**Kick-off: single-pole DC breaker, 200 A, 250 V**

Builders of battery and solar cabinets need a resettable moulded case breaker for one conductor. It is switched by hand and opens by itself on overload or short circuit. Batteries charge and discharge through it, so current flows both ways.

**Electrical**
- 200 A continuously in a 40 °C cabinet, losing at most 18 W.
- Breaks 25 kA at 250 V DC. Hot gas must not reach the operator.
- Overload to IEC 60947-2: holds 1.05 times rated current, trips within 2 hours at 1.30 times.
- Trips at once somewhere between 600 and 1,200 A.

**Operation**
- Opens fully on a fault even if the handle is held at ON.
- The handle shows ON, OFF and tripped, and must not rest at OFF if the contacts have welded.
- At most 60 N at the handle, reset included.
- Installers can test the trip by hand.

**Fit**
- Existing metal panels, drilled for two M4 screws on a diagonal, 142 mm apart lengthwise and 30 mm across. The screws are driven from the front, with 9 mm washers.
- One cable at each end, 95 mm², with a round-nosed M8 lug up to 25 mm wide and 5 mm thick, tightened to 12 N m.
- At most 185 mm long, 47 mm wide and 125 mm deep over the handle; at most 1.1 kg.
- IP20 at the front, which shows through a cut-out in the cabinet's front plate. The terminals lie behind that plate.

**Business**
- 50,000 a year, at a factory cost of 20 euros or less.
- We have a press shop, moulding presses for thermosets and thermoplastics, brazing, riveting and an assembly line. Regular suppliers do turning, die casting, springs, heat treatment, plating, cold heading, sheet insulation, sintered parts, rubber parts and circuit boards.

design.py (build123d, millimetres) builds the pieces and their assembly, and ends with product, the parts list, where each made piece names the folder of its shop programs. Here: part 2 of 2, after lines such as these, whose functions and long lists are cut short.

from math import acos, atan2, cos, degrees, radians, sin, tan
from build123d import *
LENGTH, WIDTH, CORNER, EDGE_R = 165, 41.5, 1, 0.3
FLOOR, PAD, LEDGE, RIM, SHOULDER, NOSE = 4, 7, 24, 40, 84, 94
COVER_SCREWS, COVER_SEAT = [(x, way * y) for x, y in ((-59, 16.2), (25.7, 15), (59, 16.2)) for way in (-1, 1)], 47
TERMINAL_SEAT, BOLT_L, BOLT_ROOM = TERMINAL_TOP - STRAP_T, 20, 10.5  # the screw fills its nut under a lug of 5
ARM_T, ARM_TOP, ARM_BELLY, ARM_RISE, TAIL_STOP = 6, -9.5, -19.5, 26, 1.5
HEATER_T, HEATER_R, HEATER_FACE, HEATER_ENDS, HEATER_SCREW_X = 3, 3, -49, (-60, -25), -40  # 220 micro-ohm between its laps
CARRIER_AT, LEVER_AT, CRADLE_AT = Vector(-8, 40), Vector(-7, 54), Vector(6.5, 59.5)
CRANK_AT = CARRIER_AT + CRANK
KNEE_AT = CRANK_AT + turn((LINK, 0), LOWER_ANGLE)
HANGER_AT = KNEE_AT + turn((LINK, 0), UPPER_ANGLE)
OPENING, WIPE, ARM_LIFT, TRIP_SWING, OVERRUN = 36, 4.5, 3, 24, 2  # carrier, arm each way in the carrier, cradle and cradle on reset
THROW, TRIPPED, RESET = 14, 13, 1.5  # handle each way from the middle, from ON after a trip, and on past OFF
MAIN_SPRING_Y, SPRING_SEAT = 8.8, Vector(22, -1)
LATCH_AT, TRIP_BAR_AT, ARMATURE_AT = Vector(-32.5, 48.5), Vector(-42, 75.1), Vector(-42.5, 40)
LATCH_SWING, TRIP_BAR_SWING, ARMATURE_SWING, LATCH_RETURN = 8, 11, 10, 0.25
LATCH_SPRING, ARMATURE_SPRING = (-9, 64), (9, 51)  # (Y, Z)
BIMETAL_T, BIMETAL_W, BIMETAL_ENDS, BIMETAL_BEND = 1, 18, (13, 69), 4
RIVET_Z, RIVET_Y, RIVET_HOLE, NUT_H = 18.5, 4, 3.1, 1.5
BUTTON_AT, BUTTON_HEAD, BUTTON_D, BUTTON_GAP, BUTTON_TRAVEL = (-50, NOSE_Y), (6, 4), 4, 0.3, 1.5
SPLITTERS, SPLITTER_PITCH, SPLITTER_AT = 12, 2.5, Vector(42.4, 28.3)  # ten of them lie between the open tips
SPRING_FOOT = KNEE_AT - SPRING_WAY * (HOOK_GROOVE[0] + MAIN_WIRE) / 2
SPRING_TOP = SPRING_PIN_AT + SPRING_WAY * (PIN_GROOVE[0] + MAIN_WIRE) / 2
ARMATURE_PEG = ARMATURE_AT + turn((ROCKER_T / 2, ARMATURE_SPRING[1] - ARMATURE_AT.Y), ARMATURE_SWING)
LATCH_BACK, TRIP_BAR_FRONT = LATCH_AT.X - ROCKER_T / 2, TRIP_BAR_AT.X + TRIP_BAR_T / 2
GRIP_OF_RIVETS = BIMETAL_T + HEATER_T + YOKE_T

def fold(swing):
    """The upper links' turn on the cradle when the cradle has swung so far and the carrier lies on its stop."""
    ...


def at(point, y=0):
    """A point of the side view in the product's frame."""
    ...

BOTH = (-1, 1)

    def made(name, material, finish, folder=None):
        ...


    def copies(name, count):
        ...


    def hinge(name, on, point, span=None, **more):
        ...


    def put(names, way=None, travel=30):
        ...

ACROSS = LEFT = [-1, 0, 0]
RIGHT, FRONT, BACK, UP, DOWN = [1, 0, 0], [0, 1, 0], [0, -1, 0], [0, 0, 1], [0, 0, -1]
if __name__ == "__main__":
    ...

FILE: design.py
    STEEL, WIRE, ZINC, BLACK = "steel DC01", "cold-heading steel C10C", "zinc steel", "black plastic"
    OFF, STACK = 2 * THROW, [*copies("Splitter plate", SPLITTERS), "Top runner-1"]
    product = {
        "name": "Single-pole DC moulded case circuit breaker, 200 A, 250 V",
        "yearly": 50000,
        "pieces": {
            **made("Base", "BMC", "#44474b plastic"), **made("Cover", "BMC", "#44474b plastic"),
            **made("Back sheet", "G10 laminate", "#f1d835 plastic"),
            **made("Handle", "PA6-GF30 V0", BLACK), **made("Test button", "PA6-GF30 V0", "#c0281e plastic"),
            **made("Line strap", "copper ETP", "silver"), **made("Load terminal", "copper ETP", "silver"),
            **made("Moving arm", "copper ETP", "copper"), **made("Heater", "nickel silver", "nickel"),
            **made("Contact tip", "silver contact AgSnO2", "silver"), **made("Carrier", "bakelite", "#4a2c1c plastic"),
            **made("Bimetal", "bimetal strip steel", "steel"), **made("Yoke", STEEL, ZINC), **made("Armature", STEEL, ZINC),
            **made("Left frame plate", STEEL, ZINC), **made("Right frame plate", STEEL, ZINC), **made("Handle lever", STEEL, ZINC),
            **made("Upper link", STEEL, ZINC, "link"), **made("Lower link", STEEL, ZINC, "link"),
            **made("Cradle", "case-hardening steel 16MnCr5", "blackened steel"), **made("Latch", "case-hardening steel 16MnCr5", "blackened steel"),
            **made("Trip bar", "PBT-GF30 V0", "#e8e2d0 plastic"),
            **made("Spacer", WIRE, ZINC), **made("Lever stud", WIRE, ZINC), **made("Lever pin", WIRE, ZINC),
            **made("Upper rivet", WIRE, ZINC), **made("Lower rivet", WIRE, ZINC),
            **made("Cradle shaft", "bolt steel 23MnB4", ZINC), **made("Knee pin", "bolt steel 23MnB4", ZINC),
            **made("Main spring", "spring steel", "steel"), **made("Contact spring", "spring steel", "steel"),
            **made("Latch spring", "spring steel", "steel"), **made("Armature spring", "spring steel", "steel"),
            **made("Splitter plate", STEEL, "nickel"), **made("Top runner", STEEL, "nickel"), **made("Arc runner", STEEL, "nickel"),
            **made("Chute wall", "vulcanised fibre", "#8a3324 plastic"), **made("Vent plate", "vulcanised fibre", "#8a3324 plastic"),
            "Braid": {"bought": "flexible copper braid 30 mm2, compacted ends", "material": "copper braid", "finish": "copper", "grams": 13},
            "Cover screw": {"bought": "TAPPING 2.9x16"}, "Frame screw": {"bought": "ISO7045 M2.5x5"}, "Strap screw": {"bought": "ISO7045 M4x6"},
            "Terminal screw": {"bought": f"ISO4762 M8x{BOLT_L}", "finish": ZINC}, "Terminal nut": {"bought": "ISO4032 M8"}, "Terminal washer": {"bought": "ISO7089 M8"},
            "Spring washer": {"bought": "DIN127 M8 spring washer", "material": "spring steel", "finish": ZINC, "grams": 1.6},
            # the ridges on the pin's middle third, which grip the arm, aren't drawn
            "Arm pin": {"bought": "ISO 8742 centre-grooved pin 4 x 16", "material": "steel", "finish": "steel", "grams": 1.6},
            "Rivet": {"bought": f"RIVET 3x{GRIP_OF_RIVETS:g}"},
            "Calibration screw": {"bought": "ISO4026 M3x8"}, "Lock nut": {"bought": "ISO4035 M3"}},
        "bodies": {
            "case": ["Base-1"],
            "handle": ["Handle lever-1", "Handle-1", *copies("Lever pin", 2)],
            "carrier": ["Carrier-1"],
            "arm": ["Moving arm-1", "Contact tip-2", "Arm pin-1"],
            "cradle": ["Cradle-1", "Cradle shaft-1"],
            "toggle": [*copies("Upper link", 2), "Upper rivet-1", "Knee pin-1"],  # the knee pin is captive but free to turn
            "lower links": [*copies("Lower link", 2), "Lower rivet-1"],
            "latch": ["Latch-1"],
            "trip bar": ["Trip bar-1"],
            "armature": ["Armature-1"],
            "button": ["Test button-1"]},
        "joins": [
            ["Back sheet-1", "Base-1", "glue"],
            # these screws hold by their threads, and the glue is thread-locking compound
            *[[screw, f"{hand} frame plate-1", "glue"] for screw, hand in zip(copies("Frame screw", 4), ("Left", "Right") * 2)],
            ["Frame screw-5", "Heater-1", "glue"], ["Strap screw-1", "Line strap-1", "glue"], ["Strap screw-2", "Load terminal-1", "glue"],
            # silver brazed one by one with local heat, not soft soldered
            ["Contact tip-1", "Line strap-1", "solder"], ["Contact tip-2", "Moving arm-1", "solder"], ["Heater-1", "Load terminal-1", "solder"],
            ["Arc runner-1", "Line strap-1", "solder"],
            *[[braid, other, "solder"] for braid in copies("Braid", 2) for other in ("Heater-1", "Moving arm-1")],
            ["Arm pin-1", "Moving arm-1", "press"], ["Cradle shaft-1", "Cradle-1", "press"],  # the shaft's knurl isn't drawn
            ["Handle-1", "Handle lever-1", "stake"], ["Test button-1", "Cover-1", "snap"],
            *[[pin, f"{hand} frame plate-1", "stake"] for pin in copies("Spacer", 2) for hand in ("Left", "Right")],
            ["Lever stud-1", "Left frame plate-1", "stake"], ["Lever stud-2", "Right frame plate-1", "stake"],
            *[[pin, "Handle lever-1", "stake"] for pin in copies("Lever pin", 2)],
            *[[f"{pair} rivet-1", link, "stake"] for pair in ("Upper", "Lower") for link in copies(f"{pair} link", 2)],
            *[[plate, wall, "stake"] for plate in STACK for wall in copies("Chute wall", 2)]],
        # Only handle and button are moved by hand. The main springs drive toggle and cradle, the reset pin drives the cradle back,
        # the cradle cams the latch aside and the current pulls the armature; each is listed as a joint of its own
        "joints": [
            hinge("handle", "case", LEVER_AT, [0, OFF + RESET], after={"cradle": OVERRUN, "toggle": fold(0)}),
            hinge("carrier", "case", CARRIER_AT),
            hinge("arm", "carrier", CARRIER_AT, [-WIPE, ARM_LIFT]),
            hinge("cradle", "case", CRADLE_AT, [-TRIP_SWING, OVERRUN], after={"trip bar": TRIP_BAR_SWING, "latch": LATCH_SWING, "toggle": fold(-TRIP_SWING)}),
            hinge("toggle", "cradle", HANGER_AT, [fold(0), 0], after={"cradle": 0}),
            hinge("lower links", "toggle", KNEE_AT),
            hinge("latch", "case", LATCH_AT, [0, LATCH_SWING], after={"trip bar": TRIP_BAR_SWING}),
            hinge("trip bar", "case", TRIP_BAR_AT, [0, TRIP_BAR_SWING]),
            hinge("armature", "case", ARMATURE_AT, [-ARMATURE_SWING, 0]),
            {"name": "button", "type": "slide", "on": "case", "moves": "button", "at": at((BUTTON_AT[0], NOSE), BUTTON_AT[1]), "axis": BACK, "range": [0, BUTTON_TRAVEL]}],
        "limbs": [{"name": "bimetal", "of": "Bimetal-1", "box": [[-BIMETAL_W, RIVET_Z + 3, -1], [BIMETAL_W, BIMETAL_ENDS[1] + 1, 2]],
                   "at": at((HEATER_FACE + BIMETAL_T / 2, RIVET_Z + 3)), "axis": RIGHT, "range": [0, BIMETAL_BEND],
                   "with": ["Calibration screw-1", *copies("Lock nut", 2)]}],
        "loops": [{"between": ["lower links", "carrier"], "at": at(CRANK_AT), "axis": ACROSS}],
        "followers": [{"joint": "arm", "between": ["Contact tip-2", "Contact tip-1"], "toward": -1},
                      {"joint": "trip bar", "between": ["Trip bar-1", "Test button-1", "Armature-1", "Calibration screw-1", "Latch-1"], "toward": -1}],
        "stops": [{"joint": "handle", "at": 0, "between": ["Handle lever-1", "Cradle shaft-1"]},
                  {"joint": "toggle", "at": 0, "between": ["Knee pin-1", "Cradle-1"]},
                  {"joint": "toggle", "at": fold(0), "between": ["Carrier-1", "Spacer-1"]},
                  {"joint": "arm", "at": ARM_LIFT, "between": ["Moving arm-1", "Carrier-1"]},
                  {"joint": "cradle", "at": -TRIP_SWING, "between": ["Cradle-1", "Spacer-1"]},
                  {"joint": "cradle", "at": OVERRUN, "between": ["Cradle-1", "Spacer-2"]},
                  {"joint": "armature", "at": -ARMATURE_SWING, "between": ["Armature-1", "Left frame plate-1"]},
                  {"joint": "button", "at": BUTTON_TRAVEL, "between": ["Test button-1", "Cover-1"]}],
        "slings": [[braid, "case", "arm"] for braid in copies("Braid", 2)],
        "springs": [
            *[{"copy": f"Main spring-{k + 1}", "from": ["toggle", at(SPRING_FOOT, way * MAIN_SPRING_Y)], "to": ["handle", at(SPRING_TOP, way * MAIN_SPRING_Y)]}
              for k, way in enumerate(BOTH)],
            {"copy": "Contact spring-1", "from": ["arm", at(CARRIER_AT + Vector(SPRING_SEAT.X, ARM_TOP))], "to": ["carrier", at(CARRIER_AT + SPRING_SEAT)]},
            {"copy": "Latch spring-1", "from": ["trip bar", at((TRIP_BAR_FRONT, LATCH_SPRING[1]), LATCH_SPRING[0])],
             "to": ["latch", at((LATCH_BACK, LATCH_SPRING[1]), LATCH_SPRING[0])]},
            {"copy": "Armature spring-1", "from": ["armature", at(ARMATURE_PEG, ARMATURE_SPRING[0])], "to": ["latch", at((LATCH_BACK, ARMATURE_PEG.Y), ARMATURE_SPRING[0])]}],
        # The works are laid on the left plate and closed with the right one; the main springs are hooked on after that.
        # Springs are stretched or pressed, and rivets closed, as they go in; calibration comes before the cover
        "order": [
            {"group": "contact", "steps": [put("Moving arm-1"), put("Contact tip-2", BACK)]},
            {"group": "release", "steps": [put("Bimetal-1"), put("Calibration screw-1", DOWN), put("Lock nut-1", DOWN), put("Lock nut-2", UP)]},
            {"group": "pole", "steps": [put("Heater-1"), put("Load terminal-1", DOWN), put("Yoke-1", BACK), put("@release", FRONT, 60),
                                        put(copies("Rivet", 2), UP), put(copies("Braid", 2), FRONT), put("@contact", FRONT, 50)]},
            {"group": "handle", "steps": [put("Handle lever-1"), put("Handle-1", [0, cos(radians(THROW)), sin(radians(THROW))]),
                                          put(copies("Lever pin", 2), LEFT, 50)]},
            {"group": "toggle", "steps": [put("Cradle-1"), put("Cradle shaft-1", LEFT, 40), put(["Upper rivet-1", "Knee pin-1"], LEFT),
                                          put("Upper link-1", LEFT), put("Upper link-2", RIGHT), put("Carrier-1", BACK), put("Lower rivet-1", LEFT),
                                          put("Lower link-1", LEFT), put("Lower link-2", RIGHT), put("@handle", FRONT, 50), put("Latch-1", DOWN)]},
            {"group": "right", "steps": [put("Right frame plate-1"), put("Lever stud-2", LEFT)]},
            {"group": "works", "steps": [
                put("Left frame plate-1"), put(["Lever stud-1", *copies("Spacer", 2)], RIGHT, 40), put("@toggle", RIGHT, 40),
                put("Armature-1", RIGHT, 40), put("Trip bar-1", RIGHT, 40), put("@right", RIGHT),
                put(["Latch spring-1", "Armature spring-1"], BACK, 60), put(copies("Main spring", 2), UP, 40),
                put("Contact spring-1", BACK, 40), put("@pole", BACK, 70), put("Arm pin-1", LEFT)]},
            {"group": "line", "steps": [put("Line strap-1"), put(["Contact tip-1", "Arc runner-1"], FRONT)]},
            {"group": "chute", "steps": [put("Chute wall-1"), put(STACK, RIGHT), put("Chute wall-2", RIGHT)]},
            put("Base-1"), put(copies("Terminal nut", 2), FRONT), put("@line", FRONT, 50), put("@works", FRONT, 80), put("@chute", FRONT, 70),
            put([*copies("Frame screw", 5), *copies("Strap screw", 2)], BACK),
            put("Vent plate-1", FRONT), put("Cover-1", FRONT, 95), put("Test button-1", FRONT),
            put(copies("Cover screw", len(COVER_SCREWS)), FRONT, 70), put("Back sheet-1", BACK),
            put(copies("Terminal washer", 2), FRONT, 60), put(copies("Spring washer", 2), FRONT, 60), put(copies("Terminal screw", 2), FRONT, 75)],
        "show": [{"move": move, "seconds": seconds} for seconds, move in (
            (0.7, {"handle": 18}), (0.2, {"handle": OFF, "toggle": fold(0), "cradle": 0}),  # switch off
            (0.9, {"handle": 4}), (0.2, {"handle": 0, "toggle": 0, "cradle": 0}),  # switch on
            (0.7, {"armature": -ARMATURE_SWING}), (0.2, {"latch": LATCH_SWING}),  # short circuit
            (0.3, {"cradle": -TRIP_SWING, "toggle": fold(-TRIP_SWING)}), (0.6, {"handle": TRIPPED, "armature": 0}),
            (1.1, {"handle": OFF + RESET, "cradle": OVERRUN, "toggle": fold(0)}), (0.2, {"latch": 0}),  # reset
            (0.3, {"handle": OFF, "cradle": 0}), (0.6, {"handle": 4}), (0.2, {"handle": 0, "toggle": 0, "cradle": 0}))],
        "stands": False, "mounted": ["Base-1"],
        # IP20 holds at the nose, behind a panel's cut-out, and the terminals are open; 14 W is the most that is lost;
        # the heater is a strap in the path of current, at 150 C just before a trip
        "spec": {"volts": 250, "amps": 200, "ka": 25, "watts_lost": 14, "ip": 20, "hot": {"Heater-1": 150}, "size": [WIDTH, None, LENGTH], "grams": 960,
                 "mates": [["Line strap-1", "lug M8"], ["Load terminal-1", "lug M8"], ["Base-1", "panel, two M4 screws on a diagonal of 30 x 142"]],
                 "swap": {"pull": FRONT, "grip": "Cover-1", "release": "two panel screws and the terminal screws", "live": False, "tools": True}}}
    for name in ("Handle", "Spacer", "Lever stud", "Lever pin", "Upper rivet", "Lower rivet", "Splitter plate", "Top runner"):
        product["pieces"][name]["set"] = True
